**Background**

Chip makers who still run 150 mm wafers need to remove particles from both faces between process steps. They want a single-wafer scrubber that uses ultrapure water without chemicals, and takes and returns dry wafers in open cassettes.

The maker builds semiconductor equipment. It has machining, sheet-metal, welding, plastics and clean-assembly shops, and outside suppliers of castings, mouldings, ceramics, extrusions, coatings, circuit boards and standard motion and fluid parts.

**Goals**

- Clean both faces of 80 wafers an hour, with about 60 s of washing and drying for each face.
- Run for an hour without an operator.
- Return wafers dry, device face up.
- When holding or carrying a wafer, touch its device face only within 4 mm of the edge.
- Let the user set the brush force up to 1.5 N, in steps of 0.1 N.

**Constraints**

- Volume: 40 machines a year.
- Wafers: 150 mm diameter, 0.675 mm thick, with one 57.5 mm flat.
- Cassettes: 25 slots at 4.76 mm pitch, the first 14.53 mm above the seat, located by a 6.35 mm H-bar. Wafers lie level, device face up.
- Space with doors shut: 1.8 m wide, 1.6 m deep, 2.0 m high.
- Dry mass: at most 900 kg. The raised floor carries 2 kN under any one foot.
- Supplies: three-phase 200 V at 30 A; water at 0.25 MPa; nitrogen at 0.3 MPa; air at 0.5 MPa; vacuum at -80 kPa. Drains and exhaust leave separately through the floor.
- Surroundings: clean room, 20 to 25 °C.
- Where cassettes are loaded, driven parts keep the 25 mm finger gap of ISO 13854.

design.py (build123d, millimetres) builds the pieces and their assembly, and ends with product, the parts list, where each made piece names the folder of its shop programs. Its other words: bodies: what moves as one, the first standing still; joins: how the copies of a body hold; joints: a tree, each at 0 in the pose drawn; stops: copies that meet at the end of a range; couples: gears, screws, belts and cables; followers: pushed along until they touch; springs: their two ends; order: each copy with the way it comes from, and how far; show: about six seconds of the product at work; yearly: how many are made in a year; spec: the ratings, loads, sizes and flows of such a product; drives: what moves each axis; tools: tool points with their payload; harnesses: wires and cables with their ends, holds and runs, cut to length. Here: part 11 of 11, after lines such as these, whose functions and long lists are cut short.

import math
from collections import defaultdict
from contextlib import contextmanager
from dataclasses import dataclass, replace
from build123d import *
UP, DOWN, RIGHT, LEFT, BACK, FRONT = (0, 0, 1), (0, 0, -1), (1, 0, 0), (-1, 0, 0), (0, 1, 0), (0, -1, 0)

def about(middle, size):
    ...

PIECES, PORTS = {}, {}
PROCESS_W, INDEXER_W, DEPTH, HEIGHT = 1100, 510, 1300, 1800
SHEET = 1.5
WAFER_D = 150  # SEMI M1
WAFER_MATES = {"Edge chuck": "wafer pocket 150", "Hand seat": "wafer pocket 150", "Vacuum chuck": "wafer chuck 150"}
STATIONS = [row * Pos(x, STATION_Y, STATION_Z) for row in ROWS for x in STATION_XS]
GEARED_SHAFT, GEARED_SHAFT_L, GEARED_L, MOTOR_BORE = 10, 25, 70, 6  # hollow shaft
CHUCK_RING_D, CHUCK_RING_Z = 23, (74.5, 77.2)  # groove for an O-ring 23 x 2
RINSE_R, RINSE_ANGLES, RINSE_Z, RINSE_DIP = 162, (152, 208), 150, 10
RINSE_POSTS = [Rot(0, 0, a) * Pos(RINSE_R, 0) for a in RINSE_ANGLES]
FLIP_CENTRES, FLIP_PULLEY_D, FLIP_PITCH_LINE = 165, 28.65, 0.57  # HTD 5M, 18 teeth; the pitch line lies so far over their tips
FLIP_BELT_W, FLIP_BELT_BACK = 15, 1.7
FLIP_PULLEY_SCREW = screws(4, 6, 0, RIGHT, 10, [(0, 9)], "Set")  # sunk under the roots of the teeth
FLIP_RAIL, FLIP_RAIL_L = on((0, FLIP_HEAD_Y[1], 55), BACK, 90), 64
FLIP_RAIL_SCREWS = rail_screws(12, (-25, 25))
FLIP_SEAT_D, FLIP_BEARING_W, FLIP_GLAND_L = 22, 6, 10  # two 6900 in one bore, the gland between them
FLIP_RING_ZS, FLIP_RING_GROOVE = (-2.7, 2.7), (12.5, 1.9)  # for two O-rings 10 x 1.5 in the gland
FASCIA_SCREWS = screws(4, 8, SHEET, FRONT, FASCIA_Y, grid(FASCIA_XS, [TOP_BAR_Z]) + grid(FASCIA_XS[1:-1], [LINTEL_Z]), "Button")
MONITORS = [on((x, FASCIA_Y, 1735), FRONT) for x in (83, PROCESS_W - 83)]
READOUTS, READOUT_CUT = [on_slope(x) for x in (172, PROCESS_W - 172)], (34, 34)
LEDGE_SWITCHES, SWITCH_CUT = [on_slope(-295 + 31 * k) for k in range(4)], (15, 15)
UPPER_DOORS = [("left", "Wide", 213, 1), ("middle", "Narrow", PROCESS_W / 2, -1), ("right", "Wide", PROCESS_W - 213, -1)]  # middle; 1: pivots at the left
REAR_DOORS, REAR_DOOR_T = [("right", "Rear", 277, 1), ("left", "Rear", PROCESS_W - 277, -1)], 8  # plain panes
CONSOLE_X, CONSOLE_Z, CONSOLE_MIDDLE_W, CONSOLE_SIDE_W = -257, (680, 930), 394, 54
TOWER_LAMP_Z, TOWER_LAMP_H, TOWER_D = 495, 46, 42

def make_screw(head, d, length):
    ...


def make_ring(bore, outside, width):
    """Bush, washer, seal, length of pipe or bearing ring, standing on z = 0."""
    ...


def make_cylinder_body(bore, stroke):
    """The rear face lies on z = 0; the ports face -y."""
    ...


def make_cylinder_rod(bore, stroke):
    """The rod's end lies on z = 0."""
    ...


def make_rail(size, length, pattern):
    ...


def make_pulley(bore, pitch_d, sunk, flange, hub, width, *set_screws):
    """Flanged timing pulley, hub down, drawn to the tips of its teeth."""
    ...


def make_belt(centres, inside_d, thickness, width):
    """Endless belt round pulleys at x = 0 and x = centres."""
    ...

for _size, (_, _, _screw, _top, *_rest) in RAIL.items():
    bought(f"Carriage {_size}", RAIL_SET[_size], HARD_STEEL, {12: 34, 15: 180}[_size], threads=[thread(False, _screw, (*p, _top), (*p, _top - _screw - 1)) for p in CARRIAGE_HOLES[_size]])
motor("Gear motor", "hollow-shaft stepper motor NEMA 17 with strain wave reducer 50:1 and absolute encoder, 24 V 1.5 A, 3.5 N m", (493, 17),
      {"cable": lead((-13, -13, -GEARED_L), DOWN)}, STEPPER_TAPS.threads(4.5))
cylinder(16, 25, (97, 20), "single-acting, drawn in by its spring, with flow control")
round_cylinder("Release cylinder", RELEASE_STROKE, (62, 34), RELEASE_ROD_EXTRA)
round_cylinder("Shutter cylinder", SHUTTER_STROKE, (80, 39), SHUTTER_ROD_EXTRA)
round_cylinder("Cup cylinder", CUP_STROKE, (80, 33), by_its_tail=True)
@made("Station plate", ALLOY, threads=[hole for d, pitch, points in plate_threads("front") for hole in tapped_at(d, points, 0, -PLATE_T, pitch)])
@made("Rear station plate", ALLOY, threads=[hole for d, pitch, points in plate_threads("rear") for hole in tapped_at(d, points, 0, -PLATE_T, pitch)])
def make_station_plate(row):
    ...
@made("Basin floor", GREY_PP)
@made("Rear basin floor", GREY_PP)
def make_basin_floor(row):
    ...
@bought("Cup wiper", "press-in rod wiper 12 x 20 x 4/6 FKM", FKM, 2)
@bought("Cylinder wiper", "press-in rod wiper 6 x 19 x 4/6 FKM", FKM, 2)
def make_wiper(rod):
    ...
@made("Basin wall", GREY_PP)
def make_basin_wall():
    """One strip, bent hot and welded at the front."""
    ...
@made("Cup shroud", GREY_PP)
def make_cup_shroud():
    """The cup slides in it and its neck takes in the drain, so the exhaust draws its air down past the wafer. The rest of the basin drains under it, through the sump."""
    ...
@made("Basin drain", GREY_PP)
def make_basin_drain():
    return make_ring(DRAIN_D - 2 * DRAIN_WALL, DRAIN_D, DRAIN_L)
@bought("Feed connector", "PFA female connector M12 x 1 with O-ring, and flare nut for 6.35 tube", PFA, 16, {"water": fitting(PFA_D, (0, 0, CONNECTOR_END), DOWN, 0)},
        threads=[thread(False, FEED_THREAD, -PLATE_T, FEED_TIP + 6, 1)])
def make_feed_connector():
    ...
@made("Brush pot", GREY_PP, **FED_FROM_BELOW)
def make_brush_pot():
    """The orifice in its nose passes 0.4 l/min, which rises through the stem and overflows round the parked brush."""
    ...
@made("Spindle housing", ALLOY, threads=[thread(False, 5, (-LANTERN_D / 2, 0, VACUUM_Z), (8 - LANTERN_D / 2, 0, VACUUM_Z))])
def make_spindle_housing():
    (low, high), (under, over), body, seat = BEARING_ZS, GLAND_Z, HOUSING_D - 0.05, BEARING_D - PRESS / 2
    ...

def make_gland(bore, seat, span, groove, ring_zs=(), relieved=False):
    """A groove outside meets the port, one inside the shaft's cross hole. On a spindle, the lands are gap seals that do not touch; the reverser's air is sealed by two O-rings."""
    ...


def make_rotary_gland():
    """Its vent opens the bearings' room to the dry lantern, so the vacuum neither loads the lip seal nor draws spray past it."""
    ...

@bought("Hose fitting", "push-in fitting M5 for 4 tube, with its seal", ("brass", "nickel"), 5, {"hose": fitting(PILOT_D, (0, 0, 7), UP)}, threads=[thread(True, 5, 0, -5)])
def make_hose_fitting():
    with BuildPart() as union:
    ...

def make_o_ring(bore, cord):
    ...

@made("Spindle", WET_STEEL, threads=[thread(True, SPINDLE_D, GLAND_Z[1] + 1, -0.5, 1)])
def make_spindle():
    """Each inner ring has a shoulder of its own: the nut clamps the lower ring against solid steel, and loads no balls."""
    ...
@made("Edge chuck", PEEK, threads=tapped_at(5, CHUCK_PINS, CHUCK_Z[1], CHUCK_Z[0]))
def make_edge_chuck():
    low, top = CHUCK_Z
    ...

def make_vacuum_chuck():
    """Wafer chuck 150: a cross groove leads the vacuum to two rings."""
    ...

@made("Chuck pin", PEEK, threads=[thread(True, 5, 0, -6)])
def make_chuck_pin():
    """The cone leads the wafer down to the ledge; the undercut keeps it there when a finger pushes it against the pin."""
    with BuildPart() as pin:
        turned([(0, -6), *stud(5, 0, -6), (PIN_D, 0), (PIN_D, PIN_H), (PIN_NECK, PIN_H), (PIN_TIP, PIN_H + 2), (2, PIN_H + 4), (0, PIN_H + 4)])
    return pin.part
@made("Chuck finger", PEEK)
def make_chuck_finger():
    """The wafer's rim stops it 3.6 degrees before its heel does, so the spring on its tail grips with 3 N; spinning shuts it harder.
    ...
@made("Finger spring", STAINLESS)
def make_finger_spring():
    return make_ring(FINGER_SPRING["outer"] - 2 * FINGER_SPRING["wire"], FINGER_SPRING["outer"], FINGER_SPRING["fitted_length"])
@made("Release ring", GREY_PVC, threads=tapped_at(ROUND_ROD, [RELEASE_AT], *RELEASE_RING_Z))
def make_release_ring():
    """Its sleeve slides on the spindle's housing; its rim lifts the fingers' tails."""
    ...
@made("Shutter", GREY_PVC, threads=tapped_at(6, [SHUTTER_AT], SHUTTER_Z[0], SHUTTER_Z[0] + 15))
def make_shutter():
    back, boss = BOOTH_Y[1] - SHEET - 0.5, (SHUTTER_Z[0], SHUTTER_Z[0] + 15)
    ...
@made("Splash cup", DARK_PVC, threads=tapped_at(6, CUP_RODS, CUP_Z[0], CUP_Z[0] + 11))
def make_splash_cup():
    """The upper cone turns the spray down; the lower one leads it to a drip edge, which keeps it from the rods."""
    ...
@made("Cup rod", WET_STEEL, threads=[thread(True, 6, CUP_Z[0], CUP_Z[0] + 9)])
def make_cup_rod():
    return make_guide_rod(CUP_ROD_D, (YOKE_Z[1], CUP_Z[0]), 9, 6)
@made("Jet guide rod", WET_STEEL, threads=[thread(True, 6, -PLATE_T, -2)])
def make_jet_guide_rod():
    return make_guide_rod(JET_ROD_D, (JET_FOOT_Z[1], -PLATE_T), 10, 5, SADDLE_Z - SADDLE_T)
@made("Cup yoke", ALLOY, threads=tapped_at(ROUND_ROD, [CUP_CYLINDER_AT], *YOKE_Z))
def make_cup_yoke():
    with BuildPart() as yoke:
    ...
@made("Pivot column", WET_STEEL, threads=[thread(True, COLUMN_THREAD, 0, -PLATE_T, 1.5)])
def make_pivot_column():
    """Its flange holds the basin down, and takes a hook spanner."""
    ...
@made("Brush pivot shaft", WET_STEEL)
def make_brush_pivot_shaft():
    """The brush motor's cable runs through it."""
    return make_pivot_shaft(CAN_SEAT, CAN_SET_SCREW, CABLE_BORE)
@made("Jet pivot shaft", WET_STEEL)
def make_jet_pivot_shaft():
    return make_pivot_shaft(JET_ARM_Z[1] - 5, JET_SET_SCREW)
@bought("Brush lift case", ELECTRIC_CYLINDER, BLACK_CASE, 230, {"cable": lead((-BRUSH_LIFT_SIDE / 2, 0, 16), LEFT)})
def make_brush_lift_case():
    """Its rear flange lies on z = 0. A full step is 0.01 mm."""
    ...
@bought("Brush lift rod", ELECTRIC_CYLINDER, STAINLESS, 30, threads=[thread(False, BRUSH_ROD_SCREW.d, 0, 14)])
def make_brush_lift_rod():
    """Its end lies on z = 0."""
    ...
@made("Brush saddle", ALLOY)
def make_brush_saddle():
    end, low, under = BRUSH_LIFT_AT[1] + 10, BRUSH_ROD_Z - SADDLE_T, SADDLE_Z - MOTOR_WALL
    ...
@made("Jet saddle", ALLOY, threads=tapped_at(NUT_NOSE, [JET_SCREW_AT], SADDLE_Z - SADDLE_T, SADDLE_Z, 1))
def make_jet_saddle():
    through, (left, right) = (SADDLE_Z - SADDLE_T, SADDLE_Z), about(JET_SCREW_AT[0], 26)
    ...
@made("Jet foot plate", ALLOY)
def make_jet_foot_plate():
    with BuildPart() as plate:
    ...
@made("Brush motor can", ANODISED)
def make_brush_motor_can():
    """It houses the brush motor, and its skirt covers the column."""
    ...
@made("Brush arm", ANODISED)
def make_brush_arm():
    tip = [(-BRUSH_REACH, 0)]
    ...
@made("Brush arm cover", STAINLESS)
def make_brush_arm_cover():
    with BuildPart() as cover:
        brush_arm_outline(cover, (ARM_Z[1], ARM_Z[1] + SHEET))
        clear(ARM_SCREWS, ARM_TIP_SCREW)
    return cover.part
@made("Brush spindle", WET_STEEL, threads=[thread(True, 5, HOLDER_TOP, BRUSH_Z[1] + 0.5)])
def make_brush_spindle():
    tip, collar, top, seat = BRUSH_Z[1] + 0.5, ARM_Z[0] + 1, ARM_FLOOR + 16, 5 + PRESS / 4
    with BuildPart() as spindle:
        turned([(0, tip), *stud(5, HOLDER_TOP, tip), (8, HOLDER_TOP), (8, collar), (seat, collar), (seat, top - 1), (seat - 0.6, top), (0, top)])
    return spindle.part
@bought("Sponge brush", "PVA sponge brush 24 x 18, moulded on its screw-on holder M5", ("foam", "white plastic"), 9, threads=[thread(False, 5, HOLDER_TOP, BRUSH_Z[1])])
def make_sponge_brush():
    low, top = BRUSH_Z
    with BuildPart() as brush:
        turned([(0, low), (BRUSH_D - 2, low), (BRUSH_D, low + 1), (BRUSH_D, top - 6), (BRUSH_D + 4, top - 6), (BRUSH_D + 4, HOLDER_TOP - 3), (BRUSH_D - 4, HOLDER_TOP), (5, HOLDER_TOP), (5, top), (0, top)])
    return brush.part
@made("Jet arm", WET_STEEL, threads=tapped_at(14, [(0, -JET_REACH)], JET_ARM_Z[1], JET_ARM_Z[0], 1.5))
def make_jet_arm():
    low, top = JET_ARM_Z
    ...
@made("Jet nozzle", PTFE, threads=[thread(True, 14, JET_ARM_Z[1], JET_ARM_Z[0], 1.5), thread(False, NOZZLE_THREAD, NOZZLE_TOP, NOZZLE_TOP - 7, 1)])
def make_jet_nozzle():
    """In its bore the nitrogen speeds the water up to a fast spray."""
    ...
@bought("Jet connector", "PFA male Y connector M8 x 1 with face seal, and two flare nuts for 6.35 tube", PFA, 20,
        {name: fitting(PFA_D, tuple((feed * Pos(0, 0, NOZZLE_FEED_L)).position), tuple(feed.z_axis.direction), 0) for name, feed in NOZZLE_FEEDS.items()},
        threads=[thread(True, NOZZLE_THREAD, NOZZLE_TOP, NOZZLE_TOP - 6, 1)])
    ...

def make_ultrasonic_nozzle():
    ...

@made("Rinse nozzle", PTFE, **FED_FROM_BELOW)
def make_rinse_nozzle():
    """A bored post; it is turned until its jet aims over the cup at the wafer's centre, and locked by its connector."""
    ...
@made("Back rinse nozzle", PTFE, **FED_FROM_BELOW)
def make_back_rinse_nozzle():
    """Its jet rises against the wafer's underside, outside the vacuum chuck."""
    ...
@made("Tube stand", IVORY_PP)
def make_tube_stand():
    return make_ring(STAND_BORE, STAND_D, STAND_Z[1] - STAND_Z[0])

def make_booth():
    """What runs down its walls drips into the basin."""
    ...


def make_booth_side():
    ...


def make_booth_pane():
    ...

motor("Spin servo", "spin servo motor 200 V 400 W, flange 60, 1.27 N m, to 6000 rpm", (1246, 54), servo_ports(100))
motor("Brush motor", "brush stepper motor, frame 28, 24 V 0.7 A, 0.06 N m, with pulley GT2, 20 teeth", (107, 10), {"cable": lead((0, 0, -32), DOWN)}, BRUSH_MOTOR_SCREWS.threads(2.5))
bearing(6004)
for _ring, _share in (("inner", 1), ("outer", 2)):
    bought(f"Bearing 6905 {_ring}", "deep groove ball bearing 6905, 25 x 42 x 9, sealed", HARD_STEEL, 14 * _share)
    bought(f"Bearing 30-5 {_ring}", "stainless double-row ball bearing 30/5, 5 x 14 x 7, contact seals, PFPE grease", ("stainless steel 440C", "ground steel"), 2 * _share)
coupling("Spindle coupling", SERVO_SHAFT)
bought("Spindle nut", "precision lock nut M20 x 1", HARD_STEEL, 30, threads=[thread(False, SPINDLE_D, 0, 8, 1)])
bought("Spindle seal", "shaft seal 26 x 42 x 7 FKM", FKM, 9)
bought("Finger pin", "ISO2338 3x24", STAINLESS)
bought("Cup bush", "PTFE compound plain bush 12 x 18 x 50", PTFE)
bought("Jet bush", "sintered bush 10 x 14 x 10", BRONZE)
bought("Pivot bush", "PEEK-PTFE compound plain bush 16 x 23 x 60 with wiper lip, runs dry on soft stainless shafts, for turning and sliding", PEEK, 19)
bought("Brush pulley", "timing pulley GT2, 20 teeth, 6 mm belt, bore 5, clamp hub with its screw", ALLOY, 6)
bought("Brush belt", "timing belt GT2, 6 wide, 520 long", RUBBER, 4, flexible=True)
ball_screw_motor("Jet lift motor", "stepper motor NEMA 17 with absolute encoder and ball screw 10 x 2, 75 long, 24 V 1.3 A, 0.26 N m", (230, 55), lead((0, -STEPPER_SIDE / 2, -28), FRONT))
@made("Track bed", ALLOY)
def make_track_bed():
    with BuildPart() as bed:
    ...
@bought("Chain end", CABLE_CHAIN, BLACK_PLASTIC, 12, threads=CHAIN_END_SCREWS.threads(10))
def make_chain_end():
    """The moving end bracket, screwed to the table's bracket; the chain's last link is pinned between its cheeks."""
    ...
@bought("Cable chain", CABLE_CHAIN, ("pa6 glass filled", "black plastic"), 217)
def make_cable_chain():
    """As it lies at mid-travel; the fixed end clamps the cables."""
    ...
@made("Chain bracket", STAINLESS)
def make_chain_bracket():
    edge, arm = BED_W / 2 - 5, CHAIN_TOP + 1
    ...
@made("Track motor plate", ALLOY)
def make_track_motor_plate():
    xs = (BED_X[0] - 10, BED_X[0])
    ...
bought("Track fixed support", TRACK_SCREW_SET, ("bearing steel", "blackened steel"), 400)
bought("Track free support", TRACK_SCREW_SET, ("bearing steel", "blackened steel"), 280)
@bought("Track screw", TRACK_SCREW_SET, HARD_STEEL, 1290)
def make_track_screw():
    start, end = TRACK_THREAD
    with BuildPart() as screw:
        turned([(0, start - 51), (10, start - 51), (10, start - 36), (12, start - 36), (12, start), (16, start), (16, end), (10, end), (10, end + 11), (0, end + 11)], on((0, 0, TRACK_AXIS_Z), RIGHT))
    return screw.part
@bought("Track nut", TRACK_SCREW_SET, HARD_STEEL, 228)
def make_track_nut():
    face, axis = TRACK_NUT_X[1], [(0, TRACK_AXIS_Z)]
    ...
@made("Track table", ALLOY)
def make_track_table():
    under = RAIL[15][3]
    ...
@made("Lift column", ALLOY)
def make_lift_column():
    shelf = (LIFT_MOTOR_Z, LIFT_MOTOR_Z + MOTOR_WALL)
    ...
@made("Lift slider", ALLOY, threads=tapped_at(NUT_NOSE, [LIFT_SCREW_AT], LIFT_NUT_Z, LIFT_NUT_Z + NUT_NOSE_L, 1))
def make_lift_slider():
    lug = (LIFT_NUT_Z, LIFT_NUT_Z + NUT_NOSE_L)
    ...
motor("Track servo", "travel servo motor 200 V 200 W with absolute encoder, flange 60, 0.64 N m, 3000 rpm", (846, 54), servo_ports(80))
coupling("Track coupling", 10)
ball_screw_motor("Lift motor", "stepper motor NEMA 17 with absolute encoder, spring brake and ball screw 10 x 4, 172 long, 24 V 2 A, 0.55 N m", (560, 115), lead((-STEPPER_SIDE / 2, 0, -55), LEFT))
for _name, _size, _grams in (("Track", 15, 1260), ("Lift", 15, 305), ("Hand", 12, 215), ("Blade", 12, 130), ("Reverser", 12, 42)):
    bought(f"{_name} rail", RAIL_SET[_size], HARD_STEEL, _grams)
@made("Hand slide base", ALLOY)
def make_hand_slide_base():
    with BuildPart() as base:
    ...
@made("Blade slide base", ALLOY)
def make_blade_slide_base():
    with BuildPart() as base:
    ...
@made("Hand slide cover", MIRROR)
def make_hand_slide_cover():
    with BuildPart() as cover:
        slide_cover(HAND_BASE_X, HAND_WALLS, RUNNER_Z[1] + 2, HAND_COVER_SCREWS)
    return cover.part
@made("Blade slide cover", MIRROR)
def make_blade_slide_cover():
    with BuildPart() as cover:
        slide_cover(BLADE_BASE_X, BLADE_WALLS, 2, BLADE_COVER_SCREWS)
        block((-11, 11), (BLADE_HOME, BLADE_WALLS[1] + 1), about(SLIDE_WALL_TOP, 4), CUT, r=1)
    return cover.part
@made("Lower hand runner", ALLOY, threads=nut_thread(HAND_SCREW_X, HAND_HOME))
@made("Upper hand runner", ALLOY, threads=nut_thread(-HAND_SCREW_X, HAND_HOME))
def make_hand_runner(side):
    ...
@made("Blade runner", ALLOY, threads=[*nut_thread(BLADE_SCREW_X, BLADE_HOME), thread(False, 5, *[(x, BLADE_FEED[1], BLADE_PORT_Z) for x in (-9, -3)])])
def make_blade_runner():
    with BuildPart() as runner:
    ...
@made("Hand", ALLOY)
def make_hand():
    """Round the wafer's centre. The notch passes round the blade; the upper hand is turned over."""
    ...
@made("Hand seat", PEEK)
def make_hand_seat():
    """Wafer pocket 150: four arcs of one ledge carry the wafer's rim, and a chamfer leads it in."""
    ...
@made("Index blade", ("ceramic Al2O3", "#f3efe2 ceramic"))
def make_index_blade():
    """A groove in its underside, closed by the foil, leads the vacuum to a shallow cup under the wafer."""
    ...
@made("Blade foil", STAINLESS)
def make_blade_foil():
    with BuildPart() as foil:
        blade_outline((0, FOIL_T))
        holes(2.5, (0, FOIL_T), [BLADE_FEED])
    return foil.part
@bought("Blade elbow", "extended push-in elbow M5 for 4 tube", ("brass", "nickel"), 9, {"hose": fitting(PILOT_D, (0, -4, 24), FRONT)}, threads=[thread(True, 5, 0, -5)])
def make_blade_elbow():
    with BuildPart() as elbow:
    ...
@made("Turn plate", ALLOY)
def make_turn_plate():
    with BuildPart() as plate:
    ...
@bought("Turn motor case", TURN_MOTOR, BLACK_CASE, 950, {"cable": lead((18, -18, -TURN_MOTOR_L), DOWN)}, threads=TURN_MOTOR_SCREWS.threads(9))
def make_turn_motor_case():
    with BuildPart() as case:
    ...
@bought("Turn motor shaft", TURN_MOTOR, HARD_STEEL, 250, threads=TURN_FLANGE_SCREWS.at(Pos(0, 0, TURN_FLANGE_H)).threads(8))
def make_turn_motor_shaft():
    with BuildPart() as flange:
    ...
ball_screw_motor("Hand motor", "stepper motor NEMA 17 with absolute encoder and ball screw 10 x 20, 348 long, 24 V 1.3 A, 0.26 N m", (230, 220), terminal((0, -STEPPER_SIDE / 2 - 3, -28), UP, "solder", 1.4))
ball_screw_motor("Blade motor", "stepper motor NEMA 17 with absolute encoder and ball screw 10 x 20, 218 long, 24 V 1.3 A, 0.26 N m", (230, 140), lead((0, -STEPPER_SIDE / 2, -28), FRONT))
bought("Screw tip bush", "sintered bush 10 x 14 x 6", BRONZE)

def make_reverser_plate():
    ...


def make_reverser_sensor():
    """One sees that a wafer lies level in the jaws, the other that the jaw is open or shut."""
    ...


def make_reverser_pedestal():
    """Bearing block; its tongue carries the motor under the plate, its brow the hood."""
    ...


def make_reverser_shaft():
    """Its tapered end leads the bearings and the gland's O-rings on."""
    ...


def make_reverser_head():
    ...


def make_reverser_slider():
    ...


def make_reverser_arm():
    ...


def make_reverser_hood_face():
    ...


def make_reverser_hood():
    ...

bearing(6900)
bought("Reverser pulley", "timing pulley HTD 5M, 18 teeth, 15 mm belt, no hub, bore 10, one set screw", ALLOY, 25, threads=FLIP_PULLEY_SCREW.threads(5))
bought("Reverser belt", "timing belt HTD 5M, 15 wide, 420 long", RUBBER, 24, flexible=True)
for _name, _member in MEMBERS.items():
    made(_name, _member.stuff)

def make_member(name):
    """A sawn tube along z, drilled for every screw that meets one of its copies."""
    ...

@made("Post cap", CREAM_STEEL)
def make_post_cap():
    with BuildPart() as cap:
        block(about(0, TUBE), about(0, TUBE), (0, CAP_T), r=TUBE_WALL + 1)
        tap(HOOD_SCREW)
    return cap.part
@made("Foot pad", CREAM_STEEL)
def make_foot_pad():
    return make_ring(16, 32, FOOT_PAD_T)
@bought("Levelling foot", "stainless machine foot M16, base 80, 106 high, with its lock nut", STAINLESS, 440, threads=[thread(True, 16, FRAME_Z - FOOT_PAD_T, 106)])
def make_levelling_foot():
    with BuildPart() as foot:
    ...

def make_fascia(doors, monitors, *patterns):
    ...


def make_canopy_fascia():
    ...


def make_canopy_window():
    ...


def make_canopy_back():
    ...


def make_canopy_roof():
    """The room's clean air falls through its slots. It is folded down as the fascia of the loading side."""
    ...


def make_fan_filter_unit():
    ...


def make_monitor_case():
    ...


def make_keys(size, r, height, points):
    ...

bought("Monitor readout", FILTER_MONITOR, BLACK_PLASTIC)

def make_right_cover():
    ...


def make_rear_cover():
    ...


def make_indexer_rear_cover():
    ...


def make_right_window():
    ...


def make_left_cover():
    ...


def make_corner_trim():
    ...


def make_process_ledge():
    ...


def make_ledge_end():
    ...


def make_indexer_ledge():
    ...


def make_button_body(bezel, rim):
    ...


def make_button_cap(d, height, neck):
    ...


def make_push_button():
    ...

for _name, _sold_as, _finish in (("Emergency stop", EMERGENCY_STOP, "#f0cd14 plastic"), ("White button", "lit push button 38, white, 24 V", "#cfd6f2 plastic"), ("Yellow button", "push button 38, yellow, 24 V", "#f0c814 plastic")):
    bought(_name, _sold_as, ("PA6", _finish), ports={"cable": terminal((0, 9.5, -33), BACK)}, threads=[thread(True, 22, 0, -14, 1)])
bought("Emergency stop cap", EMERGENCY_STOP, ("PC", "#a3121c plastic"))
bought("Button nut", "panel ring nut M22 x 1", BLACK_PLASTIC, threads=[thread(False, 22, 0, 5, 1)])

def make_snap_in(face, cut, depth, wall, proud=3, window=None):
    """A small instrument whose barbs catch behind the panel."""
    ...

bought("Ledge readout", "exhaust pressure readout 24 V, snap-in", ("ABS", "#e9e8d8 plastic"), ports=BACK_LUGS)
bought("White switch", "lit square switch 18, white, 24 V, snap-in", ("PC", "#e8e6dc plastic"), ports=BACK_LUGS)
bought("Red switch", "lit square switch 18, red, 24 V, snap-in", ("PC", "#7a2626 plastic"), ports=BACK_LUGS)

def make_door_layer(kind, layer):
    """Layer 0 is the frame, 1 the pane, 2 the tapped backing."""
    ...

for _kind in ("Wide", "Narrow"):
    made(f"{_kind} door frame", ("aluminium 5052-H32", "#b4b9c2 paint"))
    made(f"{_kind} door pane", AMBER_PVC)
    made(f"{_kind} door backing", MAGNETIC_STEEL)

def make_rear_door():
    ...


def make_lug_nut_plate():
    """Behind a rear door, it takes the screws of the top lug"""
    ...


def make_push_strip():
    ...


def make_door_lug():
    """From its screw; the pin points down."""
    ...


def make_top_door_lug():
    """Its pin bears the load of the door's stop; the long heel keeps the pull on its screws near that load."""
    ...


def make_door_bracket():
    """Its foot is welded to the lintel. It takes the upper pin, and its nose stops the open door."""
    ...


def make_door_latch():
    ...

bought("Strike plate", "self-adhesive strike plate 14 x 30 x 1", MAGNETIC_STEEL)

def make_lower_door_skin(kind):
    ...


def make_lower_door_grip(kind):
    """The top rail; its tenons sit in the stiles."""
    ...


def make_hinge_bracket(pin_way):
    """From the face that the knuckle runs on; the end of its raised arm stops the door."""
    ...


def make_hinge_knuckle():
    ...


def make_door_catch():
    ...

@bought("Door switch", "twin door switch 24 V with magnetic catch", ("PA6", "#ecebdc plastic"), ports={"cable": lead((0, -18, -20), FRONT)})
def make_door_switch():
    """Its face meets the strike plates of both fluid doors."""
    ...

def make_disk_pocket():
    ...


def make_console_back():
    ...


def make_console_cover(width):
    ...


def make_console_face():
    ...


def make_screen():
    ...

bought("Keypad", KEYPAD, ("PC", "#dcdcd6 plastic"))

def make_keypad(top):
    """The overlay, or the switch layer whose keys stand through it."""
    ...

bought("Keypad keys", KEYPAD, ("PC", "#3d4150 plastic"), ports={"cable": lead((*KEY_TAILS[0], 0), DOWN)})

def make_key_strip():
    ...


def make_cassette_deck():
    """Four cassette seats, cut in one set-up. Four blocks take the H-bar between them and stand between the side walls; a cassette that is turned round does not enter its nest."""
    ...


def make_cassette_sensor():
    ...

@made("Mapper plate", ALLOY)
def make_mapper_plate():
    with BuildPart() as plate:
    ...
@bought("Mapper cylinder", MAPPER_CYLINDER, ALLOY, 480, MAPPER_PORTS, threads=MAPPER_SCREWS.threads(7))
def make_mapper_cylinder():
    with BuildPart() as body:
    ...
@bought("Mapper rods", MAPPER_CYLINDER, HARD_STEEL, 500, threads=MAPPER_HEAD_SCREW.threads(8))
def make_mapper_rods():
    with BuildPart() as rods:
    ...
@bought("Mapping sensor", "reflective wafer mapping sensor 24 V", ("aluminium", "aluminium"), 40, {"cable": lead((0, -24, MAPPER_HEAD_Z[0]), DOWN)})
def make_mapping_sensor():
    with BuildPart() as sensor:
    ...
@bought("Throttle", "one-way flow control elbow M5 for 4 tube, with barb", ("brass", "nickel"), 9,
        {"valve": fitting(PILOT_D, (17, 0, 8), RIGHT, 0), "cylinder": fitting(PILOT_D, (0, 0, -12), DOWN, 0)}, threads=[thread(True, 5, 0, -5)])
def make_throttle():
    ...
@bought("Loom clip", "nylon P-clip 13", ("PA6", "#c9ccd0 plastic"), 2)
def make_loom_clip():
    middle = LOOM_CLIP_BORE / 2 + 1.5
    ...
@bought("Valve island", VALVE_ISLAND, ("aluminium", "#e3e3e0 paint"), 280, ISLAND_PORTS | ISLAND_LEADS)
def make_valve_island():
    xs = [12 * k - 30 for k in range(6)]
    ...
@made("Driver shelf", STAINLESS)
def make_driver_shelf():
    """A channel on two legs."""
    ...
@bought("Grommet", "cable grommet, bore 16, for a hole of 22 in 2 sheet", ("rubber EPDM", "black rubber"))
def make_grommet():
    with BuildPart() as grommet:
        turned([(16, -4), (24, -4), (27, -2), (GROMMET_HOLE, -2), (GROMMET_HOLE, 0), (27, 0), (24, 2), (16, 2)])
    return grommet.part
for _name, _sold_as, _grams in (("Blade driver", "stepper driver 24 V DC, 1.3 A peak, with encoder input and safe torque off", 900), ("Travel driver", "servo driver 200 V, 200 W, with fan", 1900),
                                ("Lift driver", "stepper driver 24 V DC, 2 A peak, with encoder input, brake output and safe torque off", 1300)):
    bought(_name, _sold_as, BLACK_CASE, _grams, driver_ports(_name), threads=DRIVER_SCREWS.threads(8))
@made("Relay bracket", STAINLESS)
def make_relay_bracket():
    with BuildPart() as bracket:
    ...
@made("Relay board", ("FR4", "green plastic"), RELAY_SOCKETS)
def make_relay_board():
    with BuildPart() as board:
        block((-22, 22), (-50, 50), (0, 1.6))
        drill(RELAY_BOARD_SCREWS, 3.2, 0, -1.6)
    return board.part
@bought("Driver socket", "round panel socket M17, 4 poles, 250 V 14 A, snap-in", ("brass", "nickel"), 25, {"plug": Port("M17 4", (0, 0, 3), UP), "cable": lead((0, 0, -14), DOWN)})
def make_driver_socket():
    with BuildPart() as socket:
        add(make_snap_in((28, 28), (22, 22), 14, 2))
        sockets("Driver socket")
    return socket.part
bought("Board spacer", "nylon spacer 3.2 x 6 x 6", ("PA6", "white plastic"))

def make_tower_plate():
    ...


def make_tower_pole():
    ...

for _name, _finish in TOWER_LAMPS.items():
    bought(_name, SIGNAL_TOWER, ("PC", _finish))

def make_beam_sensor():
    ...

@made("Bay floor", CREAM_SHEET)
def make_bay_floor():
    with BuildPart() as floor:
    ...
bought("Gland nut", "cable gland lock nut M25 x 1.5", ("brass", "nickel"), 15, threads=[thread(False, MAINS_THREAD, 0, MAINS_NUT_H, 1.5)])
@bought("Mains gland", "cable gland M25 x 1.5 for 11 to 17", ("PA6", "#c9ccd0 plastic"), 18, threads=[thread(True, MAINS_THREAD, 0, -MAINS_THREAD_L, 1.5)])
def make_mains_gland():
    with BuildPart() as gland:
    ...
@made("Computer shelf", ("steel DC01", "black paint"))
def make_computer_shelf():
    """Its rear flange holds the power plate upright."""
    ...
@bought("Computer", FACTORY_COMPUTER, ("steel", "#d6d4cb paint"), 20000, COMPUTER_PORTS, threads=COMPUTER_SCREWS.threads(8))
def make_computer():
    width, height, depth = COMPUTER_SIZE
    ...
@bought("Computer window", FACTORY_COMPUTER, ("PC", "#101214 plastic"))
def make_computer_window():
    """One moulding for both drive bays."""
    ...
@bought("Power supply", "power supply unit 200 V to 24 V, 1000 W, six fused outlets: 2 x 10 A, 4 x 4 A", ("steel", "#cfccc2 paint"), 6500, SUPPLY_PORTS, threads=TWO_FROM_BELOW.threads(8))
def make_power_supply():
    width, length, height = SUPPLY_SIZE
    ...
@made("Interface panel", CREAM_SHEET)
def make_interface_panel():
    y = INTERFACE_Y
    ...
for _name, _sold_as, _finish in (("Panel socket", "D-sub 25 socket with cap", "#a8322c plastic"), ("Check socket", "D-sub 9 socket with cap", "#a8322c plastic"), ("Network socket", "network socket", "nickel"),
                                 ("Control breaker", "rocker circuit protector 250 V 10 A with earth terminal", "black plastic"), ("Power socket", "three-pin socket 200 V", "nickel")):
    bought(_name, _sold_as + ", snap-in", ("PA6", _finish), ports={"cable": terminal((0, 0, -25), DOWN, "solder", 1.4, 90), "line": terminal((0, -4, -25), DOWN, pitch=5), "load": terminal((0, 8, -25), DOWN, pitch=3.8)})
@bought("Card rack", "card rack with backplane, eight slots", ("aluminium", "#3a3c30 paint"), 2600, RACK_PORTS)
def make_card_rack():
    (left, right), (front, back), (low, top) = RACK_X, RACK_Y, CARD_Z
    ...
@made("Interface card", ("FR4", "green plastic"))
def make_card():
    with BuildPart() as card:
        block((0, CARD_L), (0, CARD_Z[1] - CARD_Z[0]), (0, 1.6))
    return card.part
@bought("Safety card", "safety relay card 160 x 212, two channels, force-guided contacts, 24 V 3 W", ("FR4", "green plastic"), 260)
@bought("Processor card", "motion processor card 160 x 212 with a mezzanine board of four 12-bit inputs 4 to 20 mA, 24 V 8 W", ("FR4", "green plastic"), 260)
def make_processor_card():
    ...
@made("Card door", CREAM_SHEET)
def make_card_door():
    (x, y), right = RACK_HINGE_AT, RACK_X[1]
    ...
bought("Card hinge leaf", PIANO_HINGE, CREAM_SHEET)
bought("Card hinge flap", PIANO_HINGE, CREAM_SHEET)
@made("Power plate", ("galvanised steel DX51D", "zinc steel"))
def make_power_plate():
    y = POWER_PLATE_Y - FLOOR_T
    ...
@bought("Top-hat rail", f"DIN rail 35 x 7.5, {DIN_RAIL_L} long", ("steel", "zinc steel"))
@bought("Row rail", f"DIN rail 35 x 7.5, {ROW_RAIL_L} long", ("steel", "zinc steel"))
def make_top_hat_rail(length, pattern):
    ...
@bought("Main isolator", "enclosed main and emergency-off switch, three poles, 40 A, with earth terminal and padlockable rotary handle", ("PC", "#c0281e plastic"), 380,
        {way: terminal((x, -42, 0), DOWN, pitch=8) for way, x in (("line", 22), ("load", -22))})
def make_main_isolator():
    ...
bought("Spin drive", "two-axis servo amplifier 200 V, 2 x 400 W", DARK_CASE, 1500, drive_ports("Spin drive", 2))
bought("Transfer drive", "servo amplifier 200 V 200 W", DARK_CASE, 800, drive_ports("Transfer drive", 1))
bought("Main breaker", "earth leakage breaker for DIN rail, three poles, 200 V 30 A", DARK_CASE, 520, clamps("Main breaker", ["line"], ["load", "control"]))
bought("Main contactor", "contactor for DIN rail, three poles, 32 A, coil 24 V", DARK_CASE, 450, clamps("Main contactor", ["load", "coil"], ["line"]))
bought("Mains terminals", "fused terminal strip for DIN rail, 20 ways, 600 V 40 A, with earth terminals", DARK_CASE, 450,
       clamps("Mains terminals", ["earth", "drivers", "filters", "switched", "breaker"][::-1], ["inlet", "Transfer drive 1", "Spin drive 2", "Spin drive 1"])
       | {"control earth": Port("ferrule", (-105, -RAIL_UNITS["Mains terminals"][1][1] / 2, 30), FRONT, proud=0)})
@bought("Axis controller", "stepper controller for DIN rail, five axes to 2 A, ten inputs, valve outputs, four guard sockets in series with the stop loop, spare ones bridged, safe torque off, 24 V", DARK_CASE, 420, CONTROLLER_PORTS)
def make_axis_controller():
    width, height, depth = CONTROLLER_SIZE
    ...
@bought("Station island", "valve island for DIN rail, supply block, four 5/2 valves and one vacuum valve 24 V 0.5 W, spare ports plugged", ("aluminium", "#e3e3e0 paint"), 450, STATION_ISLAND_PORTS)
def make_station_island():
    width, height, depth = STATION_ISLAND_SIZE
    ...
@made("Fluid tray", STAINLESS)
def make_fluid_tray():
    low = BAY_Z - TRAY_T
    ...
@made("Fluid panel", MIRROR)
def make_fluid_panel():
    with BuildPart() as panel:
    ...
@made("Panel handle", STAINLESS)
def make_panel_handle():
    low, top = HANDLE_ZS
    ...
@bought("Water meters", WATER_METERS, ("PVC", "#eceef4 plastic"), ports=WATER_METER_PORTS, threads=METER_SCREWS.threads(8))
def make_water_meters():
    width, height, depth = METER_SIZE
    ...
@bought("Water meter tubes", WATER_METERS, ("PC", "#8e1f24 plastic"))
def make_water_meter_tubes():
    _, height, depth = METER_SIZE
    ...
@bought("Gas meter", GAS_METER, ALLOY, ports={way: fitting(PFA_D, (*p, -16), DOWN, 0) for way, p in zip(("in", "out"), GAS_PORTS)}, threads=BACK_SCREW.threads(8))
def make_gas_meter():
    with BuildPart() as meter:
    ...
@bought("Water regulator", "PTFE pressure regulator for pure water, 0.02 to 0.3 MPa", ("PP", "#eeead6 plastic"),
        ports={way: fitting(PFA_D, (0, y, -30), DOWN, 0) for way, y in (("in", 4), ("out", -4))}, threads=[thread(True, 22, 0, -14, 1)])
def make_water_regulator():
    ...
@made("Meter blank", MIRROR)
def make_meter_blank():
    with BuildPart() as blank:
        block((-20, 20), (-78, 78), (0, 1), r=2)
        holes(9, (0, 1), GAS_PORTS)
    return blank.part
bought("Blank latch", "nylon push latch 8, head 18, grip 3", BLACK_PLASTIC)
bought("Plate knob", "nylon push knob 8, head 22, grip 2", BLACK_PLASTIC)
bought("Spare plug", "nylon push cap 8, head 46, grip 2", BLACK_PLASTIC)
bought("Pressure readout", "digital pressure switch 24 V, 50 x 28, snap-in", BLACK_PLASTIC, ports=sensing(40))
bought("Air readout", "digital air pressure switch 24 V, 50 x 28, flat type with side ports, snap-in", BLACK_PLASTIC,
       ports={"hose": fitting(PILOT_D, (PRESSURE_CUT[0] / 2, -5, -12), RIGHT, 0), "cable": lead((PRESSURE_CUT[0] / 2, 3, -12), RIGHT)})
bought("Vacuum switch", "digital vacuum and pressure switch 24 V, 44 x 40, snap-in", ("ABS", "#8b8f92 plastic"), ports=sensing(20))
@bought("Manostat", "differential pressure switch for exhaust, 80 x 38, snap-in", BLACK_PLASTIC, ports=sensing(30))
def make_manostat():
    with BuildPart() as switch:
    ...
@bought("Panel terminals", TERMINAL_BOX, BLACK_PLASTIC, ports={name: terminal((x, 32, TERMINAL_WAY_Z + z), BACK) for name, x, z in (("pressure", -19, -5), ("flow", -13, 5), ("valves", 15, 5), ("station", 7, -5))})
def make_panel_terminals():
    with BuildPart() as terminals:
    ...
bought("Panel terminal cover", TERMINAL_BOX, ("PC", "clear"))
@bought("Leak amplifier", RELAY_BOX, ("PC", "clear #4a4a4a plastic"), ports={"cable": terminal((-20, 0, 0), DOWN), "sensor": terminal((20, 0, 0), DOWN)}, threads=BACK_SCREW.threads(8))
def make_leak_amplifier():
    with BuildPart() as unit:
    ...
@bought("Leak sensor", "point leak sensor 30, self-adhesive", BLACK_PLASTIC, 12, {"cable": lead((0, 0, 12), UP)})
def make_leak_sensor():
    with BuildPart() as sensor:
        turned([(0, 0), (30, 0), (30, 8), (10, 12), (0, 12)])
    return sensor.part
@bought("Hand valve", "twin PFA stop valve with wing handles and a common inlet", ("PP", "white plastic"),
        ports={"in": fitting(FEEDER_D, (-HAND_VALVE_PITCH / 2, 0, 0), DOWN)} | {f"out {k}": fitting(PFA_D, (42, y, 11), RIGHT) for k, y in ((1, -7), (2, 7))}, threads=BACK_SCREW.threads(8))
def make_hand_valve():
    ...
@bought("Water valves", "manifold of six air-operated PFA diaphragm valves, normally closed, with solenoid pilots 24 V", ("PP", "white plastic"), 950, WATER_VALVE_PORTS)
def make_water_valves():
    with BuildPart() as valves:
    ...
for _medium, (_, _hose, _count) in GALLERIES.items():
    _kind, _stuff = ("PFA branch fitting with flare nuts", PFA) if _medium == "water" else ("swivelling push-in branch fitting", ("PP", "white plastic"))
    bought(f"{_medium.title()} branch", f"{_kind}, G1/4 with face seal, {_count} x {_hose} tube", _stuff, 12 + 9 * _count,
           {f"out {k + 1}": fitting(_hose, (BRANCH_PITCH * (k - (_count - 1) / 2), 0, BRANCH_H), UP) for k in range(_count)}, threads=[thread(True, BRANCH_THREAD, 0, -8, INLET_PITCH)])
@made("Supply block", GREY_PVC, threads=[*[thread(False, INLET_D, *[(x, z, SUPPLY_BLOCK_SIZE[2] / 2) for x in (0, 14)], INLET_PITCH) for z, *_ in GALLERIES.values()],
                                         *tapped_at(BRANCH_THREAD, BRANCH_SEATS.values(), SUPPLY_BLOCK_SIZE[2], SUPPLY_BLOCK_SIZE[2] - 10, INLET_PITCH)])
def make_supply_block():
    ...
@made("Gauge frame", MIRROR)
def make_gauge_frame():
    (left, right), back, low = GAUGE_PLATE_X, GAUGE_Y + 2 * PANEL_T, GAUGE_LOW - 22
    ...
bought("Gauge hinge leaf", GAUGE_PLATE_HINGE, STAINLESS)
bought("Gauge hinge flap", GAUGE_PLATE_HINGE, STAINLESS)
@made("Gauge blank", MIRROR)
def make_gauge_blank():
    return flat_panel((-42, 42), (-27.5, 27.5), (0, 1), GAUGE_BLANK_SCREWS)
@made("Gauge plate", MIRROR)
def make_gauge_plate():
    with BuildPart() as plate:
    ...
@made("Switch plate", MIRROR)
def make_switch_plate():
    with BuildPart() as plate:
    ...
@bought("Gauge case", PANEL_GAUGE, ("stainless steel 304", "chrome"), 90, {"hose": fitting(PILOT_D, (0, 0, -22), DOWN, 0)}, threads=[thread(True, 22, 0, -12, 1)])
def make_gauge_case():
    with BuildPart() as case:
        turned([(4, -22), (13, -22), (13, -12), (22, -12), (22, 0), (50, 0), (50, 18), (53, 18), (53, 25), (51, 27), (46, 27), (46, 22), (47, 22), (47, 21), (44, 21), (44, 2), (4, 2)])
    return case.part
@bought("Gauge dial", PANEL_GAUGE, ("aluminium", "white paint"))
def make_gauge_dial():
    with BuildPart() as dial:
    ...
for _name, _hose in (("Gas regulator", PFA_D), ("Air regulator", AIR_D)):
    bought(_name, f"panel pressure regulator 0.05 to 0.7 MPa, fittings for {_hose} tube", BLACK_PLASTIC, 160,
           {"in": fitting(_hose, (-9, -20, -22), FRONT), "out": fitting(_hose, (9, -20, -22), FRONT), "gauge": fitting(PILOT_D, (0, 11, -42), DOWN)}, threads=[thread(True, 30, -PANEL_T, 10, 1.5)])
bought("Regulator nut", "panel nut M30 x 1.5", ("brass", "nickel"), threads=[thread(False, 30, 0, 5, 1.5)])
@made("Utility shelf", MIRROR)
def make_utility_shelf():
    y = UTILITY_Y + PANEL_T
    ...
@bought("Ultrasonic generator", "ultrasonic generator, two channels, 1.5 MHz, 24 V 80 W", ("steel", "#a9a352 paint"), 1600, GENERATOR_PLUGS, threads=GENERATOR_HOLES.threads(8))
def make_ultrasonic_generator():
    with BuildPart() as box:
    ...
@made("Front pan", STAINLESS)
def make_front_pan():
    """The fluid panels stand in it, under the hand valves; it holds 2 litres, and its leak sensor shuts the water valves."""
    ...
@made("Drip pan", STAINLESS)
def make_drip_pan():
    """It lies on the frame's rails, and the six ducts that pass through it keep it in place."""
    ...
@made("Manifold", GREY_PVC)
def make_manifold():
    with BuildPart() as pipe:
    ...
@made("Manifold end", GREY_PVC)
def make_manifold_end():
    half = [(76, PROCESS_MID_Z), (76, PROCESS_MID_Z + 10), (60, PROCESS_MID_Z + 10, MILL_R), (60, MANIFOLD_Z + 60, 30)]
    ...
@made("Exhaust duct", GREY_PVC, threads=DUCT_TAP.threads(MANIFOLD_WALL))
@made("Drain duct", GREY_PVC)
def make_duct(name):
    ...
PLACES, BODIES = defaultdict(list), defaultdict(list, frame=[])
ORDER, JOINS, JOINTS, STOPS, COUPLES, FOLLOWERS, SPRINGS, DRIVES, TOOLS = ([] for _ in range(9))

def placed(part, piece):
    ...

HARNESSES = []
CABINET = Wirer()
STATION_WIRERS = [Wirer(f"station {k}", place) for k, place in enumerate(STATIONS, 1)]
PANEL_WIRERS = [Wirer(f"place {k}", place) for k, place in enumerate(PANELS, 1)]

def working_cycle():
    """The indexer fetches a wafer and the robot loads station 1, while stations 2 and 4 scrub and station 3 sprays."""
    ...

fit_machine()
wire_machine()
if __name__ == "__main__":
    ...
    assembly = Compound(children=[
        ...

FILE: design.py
        *placed(make_ultrasonic_nozzle(), "Ultrasonic nozzle"),  # Ultrasonic nozzle
        *placed(make_booth(), "Booth"),  # Booth
        *placed(make_booth_side(), "Booth side"),  # Booth side
        *placed(make_rotary_gland(), "Rotary gland"),  # Rotary gland
        *placed(make_o_ring(CHUCK_RING_D, 2), "Chuck seal"),  # Chuck seal
        *placed(make_vacuum_chuck(), "Vacuum chuck"),  # Vacuum chuck
        *placed(make_reverser_pedestal(), "Reverser pedestal"),  # Reverser pedestal
        *placed(make_reverser_plate(), "Reverser plate"),  # Reverser plate
        *placed(make_gland(GEARED_SHAFT + 0.2, FLIP_SEAT_D, about(0, FLIP_GLAND_L), 2, FLIP_RING_ZS, relieved=True), "Reverser gland"),  # Reverser gland
        *placed(make_o_ring(GEARED_SHAFT, 1.5), "Gland seal"),  # Gland seal
        *placed(make_reverser_sensor(), "Reverser sensor"),  # Reverser sensor
        *placed(make_ring(14.2, FLIP_SEAT_D, FLIP_BEARING_W), "Bearing 6900 outer"),  # Bearing 6900 outer
        *placed(make_ring(GEARED_SHAFT, 13.8, FLIP_BEARING_W), "Bearing 6900 inner"),  # Bearing 6900 inner
        *placed(make_reverser_shaft(), "Reverser shaft"),  # Reverser shaft
        *placed(make_pulley(GEARED_SHAFT, FLIP_PULLEY_D, FLIP_PITCH_LINE, 32, 0, FLIP_BELT_W, FLIP_PULLEY_SCREW), "Reverser pulley"),  # Reverser pulley
        *placed(make_belt(FLIP_CENTRES, FLIP_PULLEY_D - 2 * FLIP_PITCH_LINE, FLIP_BELT_BACK, FLIP_BELT_W), "Reverser belt"),  # Reverser belt
        *placed(make_reverser_head(), "Reverser head"),  # Reverser head
        *placed(make_rail(12, FLIP_RAIL_L, FLIP_RAIL_SCREWS), "Reverser rail"),  # Reverser rail
        *placed(make_cylinder_body(16, 25), "Cylinder 16x25 body"),  # Cylinder 16x25 body
        *placed(make_cylinder_rod(16, 25), "Cylinder 16x25 rod"),  # Cylinder 16x25 rod
        *placed(make_reverser_arm(), "Reverser arm"),  # Reverser arm
        *placed(make_reverser_slider(), "Reverser slider"),  # Reverser slider
        *placed(make_member("Hood sill"), "Hood sill"),  # Hood sill
        *placed(make_member("Hood post"), "Hood post"),  # Hood post
        *placed(make_member("Hood side bar"), "Hood side bar"),  # Hood side bar
        *placed(make_member("Hood lintel"), "Hood lintel"),  # Hood lintel
        *placed(make_member("Hood mullion"), "Hood mullion"),  # Hood mullion
        *placed(make_member("Hood tie bar"), "Hood tie bar"),  # Hood tie bar
        *placed(make_member("Canopy sill"), "Canopy sill"),  # Canopy sill
        *placed(make_member("Loading sill"), "Loading sill"),  # Loading sill
        *placed(make_member("Deck bar"), "Deck bar"),  # Deck bar
        *placed(make_member("Canopy post"), "Canopy post"),  # Canopy post
        *placed(make_member("Canopy side bar"), "Canopy side bar"),  # Canopy side bar
        *placed(make_member("Canopy lintel"), "Canopy lintel"),  # Canopy lintel
        *placed(make_member("Canopy mullion"), "Canopy mullion"),  # Canopy mullion
        *placed(make_booth_pane(), "Booth pane"),  # Booth pane
        *placed(make_reverser_hood_face(), "Reverser hood face"),  # Reverser hood face
        *placed(make_reverser_hood(), "Reverser hood"),  # Reverser hood
        *placed(make_cassette_deck(), "Cassette deck"),  # Cassette deck
        *placed(make_cassette_sensor(), "Cassette sensor"),  # Cassette sensor
        *placed(make_tower_plate(), "Tower plate"),  # Tower plate
        *placed(make_tower_pole(), "Tower pole"),  # Tower pole
        *placed(make_ring(30, TOWER_D, TOWER_LAMP_H - 6), "Tower green lamp"),  # Tower green lamp
        *placed(make_ring(30, TOWER_D, TOWER_LAMP_H - 6), "Tower amber lamp"),  # Tower amber lamp
        *placed(make_ring(30, TOWER_D, TOWER_LAMP_H - 6), "Tower red lamp"),  # Tower red lamp
        *placed(make_beam_sensor(), "Beam sensor"),  # Beam sensor
        *placed(make_fascia(UPPER_DOORS, MONITORS, FASCIA_SCREWS), "Front fascia"),  # Front fascia
        *placed(make_door_latch(), "Door latch"),  # Door latch
        *placed(make_door_layer("Wide", 2), "Wide door backing"),  # Wide door backing
        *placed(make_door_layer("Wide", 1), "Wide door pane"),  # Wide door pane
        *placed(make_door_layer("Wide", 0), "Wide door frame"),  # Wide door frame
        *placed(make_push_strip(), "Push strip"),  # Push strip
        *placed(make_keys((14, 30), 1.5, (0, 1), [(0, 0)]), "Strike plate"),  # Strike plate
        *placed(make_door_lug(), "Door lug"),  # Door lug
        *placed(make_top_door_lug(), "Top door lug"),  # Top door lug
        *placed(make_lug_nut_plate(), "Lug nut plate"),  # Lug nut plate
        *placed(make_door_bracket(), "Door bracket"),  # Door bracket
        *placed(make_door_layer("Narrow", 2), "Narrow door backing"),  # Narrow door backing
        *placed(make_door_layer("Narrow", 1), "Narrow door pane"),  # Narrow door pane
        *placed(make_door_layer("Narrow", 0), "Narrow door frame"),  # Narrow door frame
        *placed(make_fascia(REAR_DOORS, []), "Rear fascia"),  # Rear fascia
        *placed(make_rear_door(), "Rear door"),  # Rear door
        *placed(make_monitor_case(), "Monitor case"),  # Monitor case
        *placed(make_keys((36, 30), 1.5, (2, 7), [(-12, -2)]), "Monitor readout"),  # Monitor readout
        *placed(make_canopy_fascia(), "Canopy fascia"),  # Canopy fascia
        *placed(make_canopy_window(), "Canopy window"),  # Canopy window
        *placed(make_canopy_back(), "Canopy back"),  # Canopy back
        *placed(make_canopy_roof(), "Canopy roof"),  # Canopy roof
        *placed(make_right_window(), "Right window"),  # Right window
        *placed(make_fan_filter_unit(), "Fan filter unit"),  # Fan filter unit
        *placed(make_process_ledge(), "Process ledge"),  # Process ledge
        *placed(make_ledge_end(), "Ledge end"),  # Ledge end
        *placed(make_button_body(60, 16), "Emergency stop"),  # Emergency stop
        *placed(make_button_cap(40, 22, 24), "Emergency stop cap"),  # Emergency stop cap
        *placed(make_push_button(), "White button"),  # White button
        *placed(make_push_button(), "Yellow button"),  # Yellow button
        *placed(make_snap_in((42, 46), READOUT_CUT, 20, SHEET, 3, (30, 18)), "Ledge readout"),  # Ledge readout
        *placed(make_indexer_ledge(), "Indexer ledge"),  # Indexer ledge
        *placed(make_snap_in((18, 20), SWITCH_CUT, 20, SHEET, 5), "White switch"),  # White switch
        *placed(make_snap_in((18, 20), SWITCH_CUT, 20, SHEET, 5), "Red switch"),  # Red switch
        *placed(make_console_back(), "Console back"),  # Console back
        *placed(make_screen(), "Screen"),  # Screen
        *placed(make_console_cover(CONSOLE_MIDDLE_W), "Console cover"),  # Console cover
        *placed(make_console_cover(CONSOLE_SIDE_W), "Console side cover"),  # Console side cover
        *placed(make_console_face(), "Console face"),  # Console face
        *placed(make_keypad(False), "Keypad keys"),  # Keypad keys
        *placed(make_keypad(True), "Keypad"),  # Keypad
        *placed(make_key_strip(), "Key strip"),  # Key strip
        *placed(make_member("Fluid door rail"), "Fluid door rail"),  # Fluid door rail
        *placed(make_member("Fluid door stile"), "Fluid door stile"),  # Fluid door stile
        *placed(make_member("Fluid door rib"), "Fluid door rib"),  # Fluid door rib
        *placed(make_hinge_knuckle(), "Hinge knuckle"),  # Hinge knuckle
        *placed(make_hinge_bracket(1), "Left hinge bracket"),  # Left hinge bracket
        *placed(make_hinge_bracket(-1), "Right hinge bracket"),  # Right hinge bracket
        *placed(make_lower_door_grip("Fluid"), "Fluid door grip"),  # Fluid door grip
        *placed(make_lower_door_skin("Fluid"), "Fluid door pane"),  # Fluid door pane
        *placed(make_member("Rack door rail"), "Rack door rail"),  # Rack door rail
        *placed(make_member("Rack door stile"), "Rack door stile"),  # Rack door stile
        *placed(make_member("Rack door rib"), "Rack door rib"),  # Rack door rib
        *placed(make_lower_door_grip("Rack"), "Rack door grip"),  # Rack door grip
        *placed(make_lower_door_skin("Rack"), "Rack door skin"),  # Rack door skin
        *placed(make_disk_pocket(), "Disk pocket"),  # Disk pocket
        *placed(make_door_catch(), "Door catch"),  # Door catch
        *placed(make_corner_trim(), "Corner trim"),  # Corner trim
        *placed(make_left_cover(), "Left cover"),  # Left cover
        *placed(make_right_cover(), "Right cover"),  # Right cover
        *placed(make_rear_cover(), "Rear cover"),  # Rear cover
        *placed(make_indexer_rear_cover(), "Indexer rear cover"),  # Indexer rear cover
        *placed(make_screw("Button", 3, 10), "Button screw M3x10"),  # Button screw M3x10
        *placed(make_screw("Button", 3, 5), "Button screw M3x5"),  # Button screw M3x5
        *placed(make_screw("Button", 3, 6), "Button screw M3x6"),  # Button screw M3x6
        *placed(make_screw("Button", 3, 8), "Button screw M3x8"),  # Button screw M3x8
        *placed(make_screw("Button", 4, 10), "Button screw M4x10"),  # Button screw M4x10
        *placed(make_screw("Button", 4, 16), "Button screw M4x16"),  # Button screw M4x16
        *placed(make_screw("Button", 4, 20), "Button screw M4x20"),  # Button screw M4x20
        *placed(make_screw("Button", 4, 8), "Button screw M4x8"),  # Button screw M4x8
        *placed(make_screw("Button", 5, 25), "Button screw M5x25"),  # Button screw M5x25
        *placed(make_screw("Button", 6, 10), "Button screw M6x10"),  # Button screw M6x10
        *placed(make_screw("Cap", 2.5, 10), "Cap screw M2.5x10"),  # Cap screw M2.5x10
        *placed(make_screw("Cap", 3, 10), "Cap screw M3x10"),  # Cap screw M3x10
        *placed(make_screw("Cap", 3, 35), "Cap screw M3x35"),  # Cap screw M3x35
        *placed(make_screw("Cap", 3, 6), "Cap screw M3x6"),  # Cap screw M3x6
        *placed(make_screw("Cap", 3, 8), "Cap screw M3x8"),  # Cap screw M3x8
        *placed(make_screw("Cap", 4, 12), "Cap screw M4x12"),  # Cap screw M4x12
        *placed(make_screw("Cap", 4, 16), "Cap screw M4x16"),  # Cap screw M4x16
        *placed(make_screw("Cap", 4, 20), "Cap screw M4x20"),  # Cap screw M4x20
        *placed(make_screw("Cap", 4, 30), "Cap screw M4x30"),  # Cap screw M4x30
        *placed(make_screw("Cap", 4, 50), "Cap screw M4x50"),  # Cap screw M4x50
        *placed(make_screw("Cap", 4, 8), "Cap screw M4x8"),  # Cap screw M4x8
        *placed(make_screw("Cap", 5, 12), "Cap screw M5x12"),  # Cap screw M5x12
        *placed(make_screw("Cap", 5, 16), "Cap screw M5x16"),  # Cap screw M5x16
        *placed(make_screw("Cap", 5, 8), "Cap screw M5x8"),  # Cap screw M5x8
        *placed(make_screw("Cap", 5, 90), "Cap screw M5x90"),  # Cap screw M5x90
        *placed(make_screw("Cap", 6, 12), "Cap screw M6x12"),  # Cap screw M6x12
        *placed(make_screw("Cap", 6, 16), "Cap screw M6x16"),  # Cap screw M6x16
        *placed(make_screw("Cap", 6, 20), "Cap screw M6x20"),  # Cap screw M6x20
        *placed(make_screw("Cap", 6, 25), "Cap screw M6x25"),  # Cap screw M6x25
        *placed(make_screw("Cap", 6, 45), "Cap screw M6x45"),  # Cap screw M6x45
        *placed(make_screw("Set", 4, 4), "Set screw M4x4"),  # Set screw M4x4
        *placed(make_screw("Set", 4, 6), "Set screw M4x6"),  # Set screw M4x6
        *placed(make_screw("Set", 4, 8), "Set screw M4x8"),  # Set screw M4x8
        *placed(make_screw("Set", 5, 16), "Set screw M5x16"),  # Set screw M5x16
        *placed(make_screw("Set", 5, 6), "Set screw M5x6"),  # Set screw M5x6
    ])

product = {
    "name": "Single-wafer spin scrubber, 150 mm, four stations",
    "yearly": 40,

    "pieces": {name: PIECES[name] for name in PLACES},
    "bodies": dict(BODIES),
    "joins": JOINS,
    "joints": JOINTS,
    "stops": STOPS,
    "couples": COUPLES,
    "followers": FOLLOWERS,
    "springs": SPRINGS,
    "drives": DRIVES,
    "tools": TOOLS,
    # Three-phase 200 V, 30 A from the plant: mains cable, lockable main isolator, mains terminals, main breaker, main contactor. From the contactor:
    #   4 spin servos, 400 W, 2.8 A: spin drives 1 and 2, servo loom. Transfer travel servo, 200 W: transfer drive, servo loom.
    #   Index travel servo, 200 W: travel driver, index travel loom.
    #   2 fan filter units, 120 W: filter mains; their monitors: filter monitor cables.
    # 200 V, 5 A ahead of the contactor: control breaker, then computer, power supply and service socket by the control mains; their earth comes with the control power.
    # 24 V, 32 A from the power supply, each outlet fused: the card rack, two generators and the indexer's stepper drivers, 4 A on 0.75 mm2; two rows of three axis controllers, 10 A on 1.5 mm2.
    #   Index lift with brake, 2 A, and blade, 1.3 A: their drivers, fed by the driver supply; index robot harness.
    #   Station controllers: motors 1 to 5 are jet lift, jet swing, brush swing, brush spin and brush lift, each by its cable; the island by the valve cable;
    #     cylinder switches on inputs 2 to 4; water valves, flow and pressure switches by the panel cable of the station's feed.
    #     Station 1 also reads the manostats and two leak amplifiers, station 2 the vacuum switches and the air pressure.
    #   Reverser controller: its motor, wafer and jaw sensors; the front latches, the door switch, the generators' control and the third leak amplifier.
    #   Transfer controller: lift with brake, turn and both hands by the transfer robot harness; the rear latches.
    #   Relay board, on the indexer trunk: cassette, mapping and cylinder sensors by the mapper looms; six valves and the blade's vacuum switch by the island coils,
    #     the vacuum valves' second coils by the island return coils. The processor card reads the mappers' heights.
    #   Card rack: buttons, ledge readouts and switches, signal tower, emergency stop and beam sensors by the console loom.
    # Stop loop, two channels, hard-wired: emergency stop, then the door latches and the door switch by the controllers' guard sockets and the links' STOP cores.
    #   The safety card reads the loop and the beam sensors, and drops the contactor's coil by the control power harness. At the rear, the isolator is the emergency-off.
    #   The STOP cores of the driver controls and of the links take the torque off all steppers, and the lifts' brakes fall in.
    "harnesses": [harness.entry() for harness in HARNESSES],
    "order": ORDER,
    "show": working_cycle(),
    "spec": {
        "size": [1640, None, HEIGHT],
        "grams": 750000,  # an estimate, dry
        "wafer": WAFER_D,
        "rpm": 4000,
        "volts": 200,
        "watts": 4000,
        "bar": 3,
        "range_c": [20, 25],
        "meets": ["ultrapure water", "N2"],
        "wetted": [f"{piece}-{k}" for piece in ("Basin floor", "Rear basin floor", "Basin wall", "Cup shroud", "Splash cup", "Edge chuck", "Vacuum chuck", "Jet nozzle", "Rinse nozzle", "Back rinse nozzle", "Brush pot", "Manifold") for k in range(1, len(PLACES[piece]) + 1)],
        "mates": [[tool["on"], WAFER_MATES[piece], tool["at"], list(UP)] for tool in TOOLS if (piece := tool["on"].rpartition("-")[0]) in WAFER_MATES],
        "flows": [{"of": "water", "bar": 2.5, "bore": 1.5, "in": list((STATIONS[0] * RINSE_POSTS[0] * Pos(0, 0, 2)).position),
                   "out": list((STATIONS[0] * RINSE_POSTS[0] * Pos(-8, 0, RINSE_Z - 1.4)).position)}],
    },
}
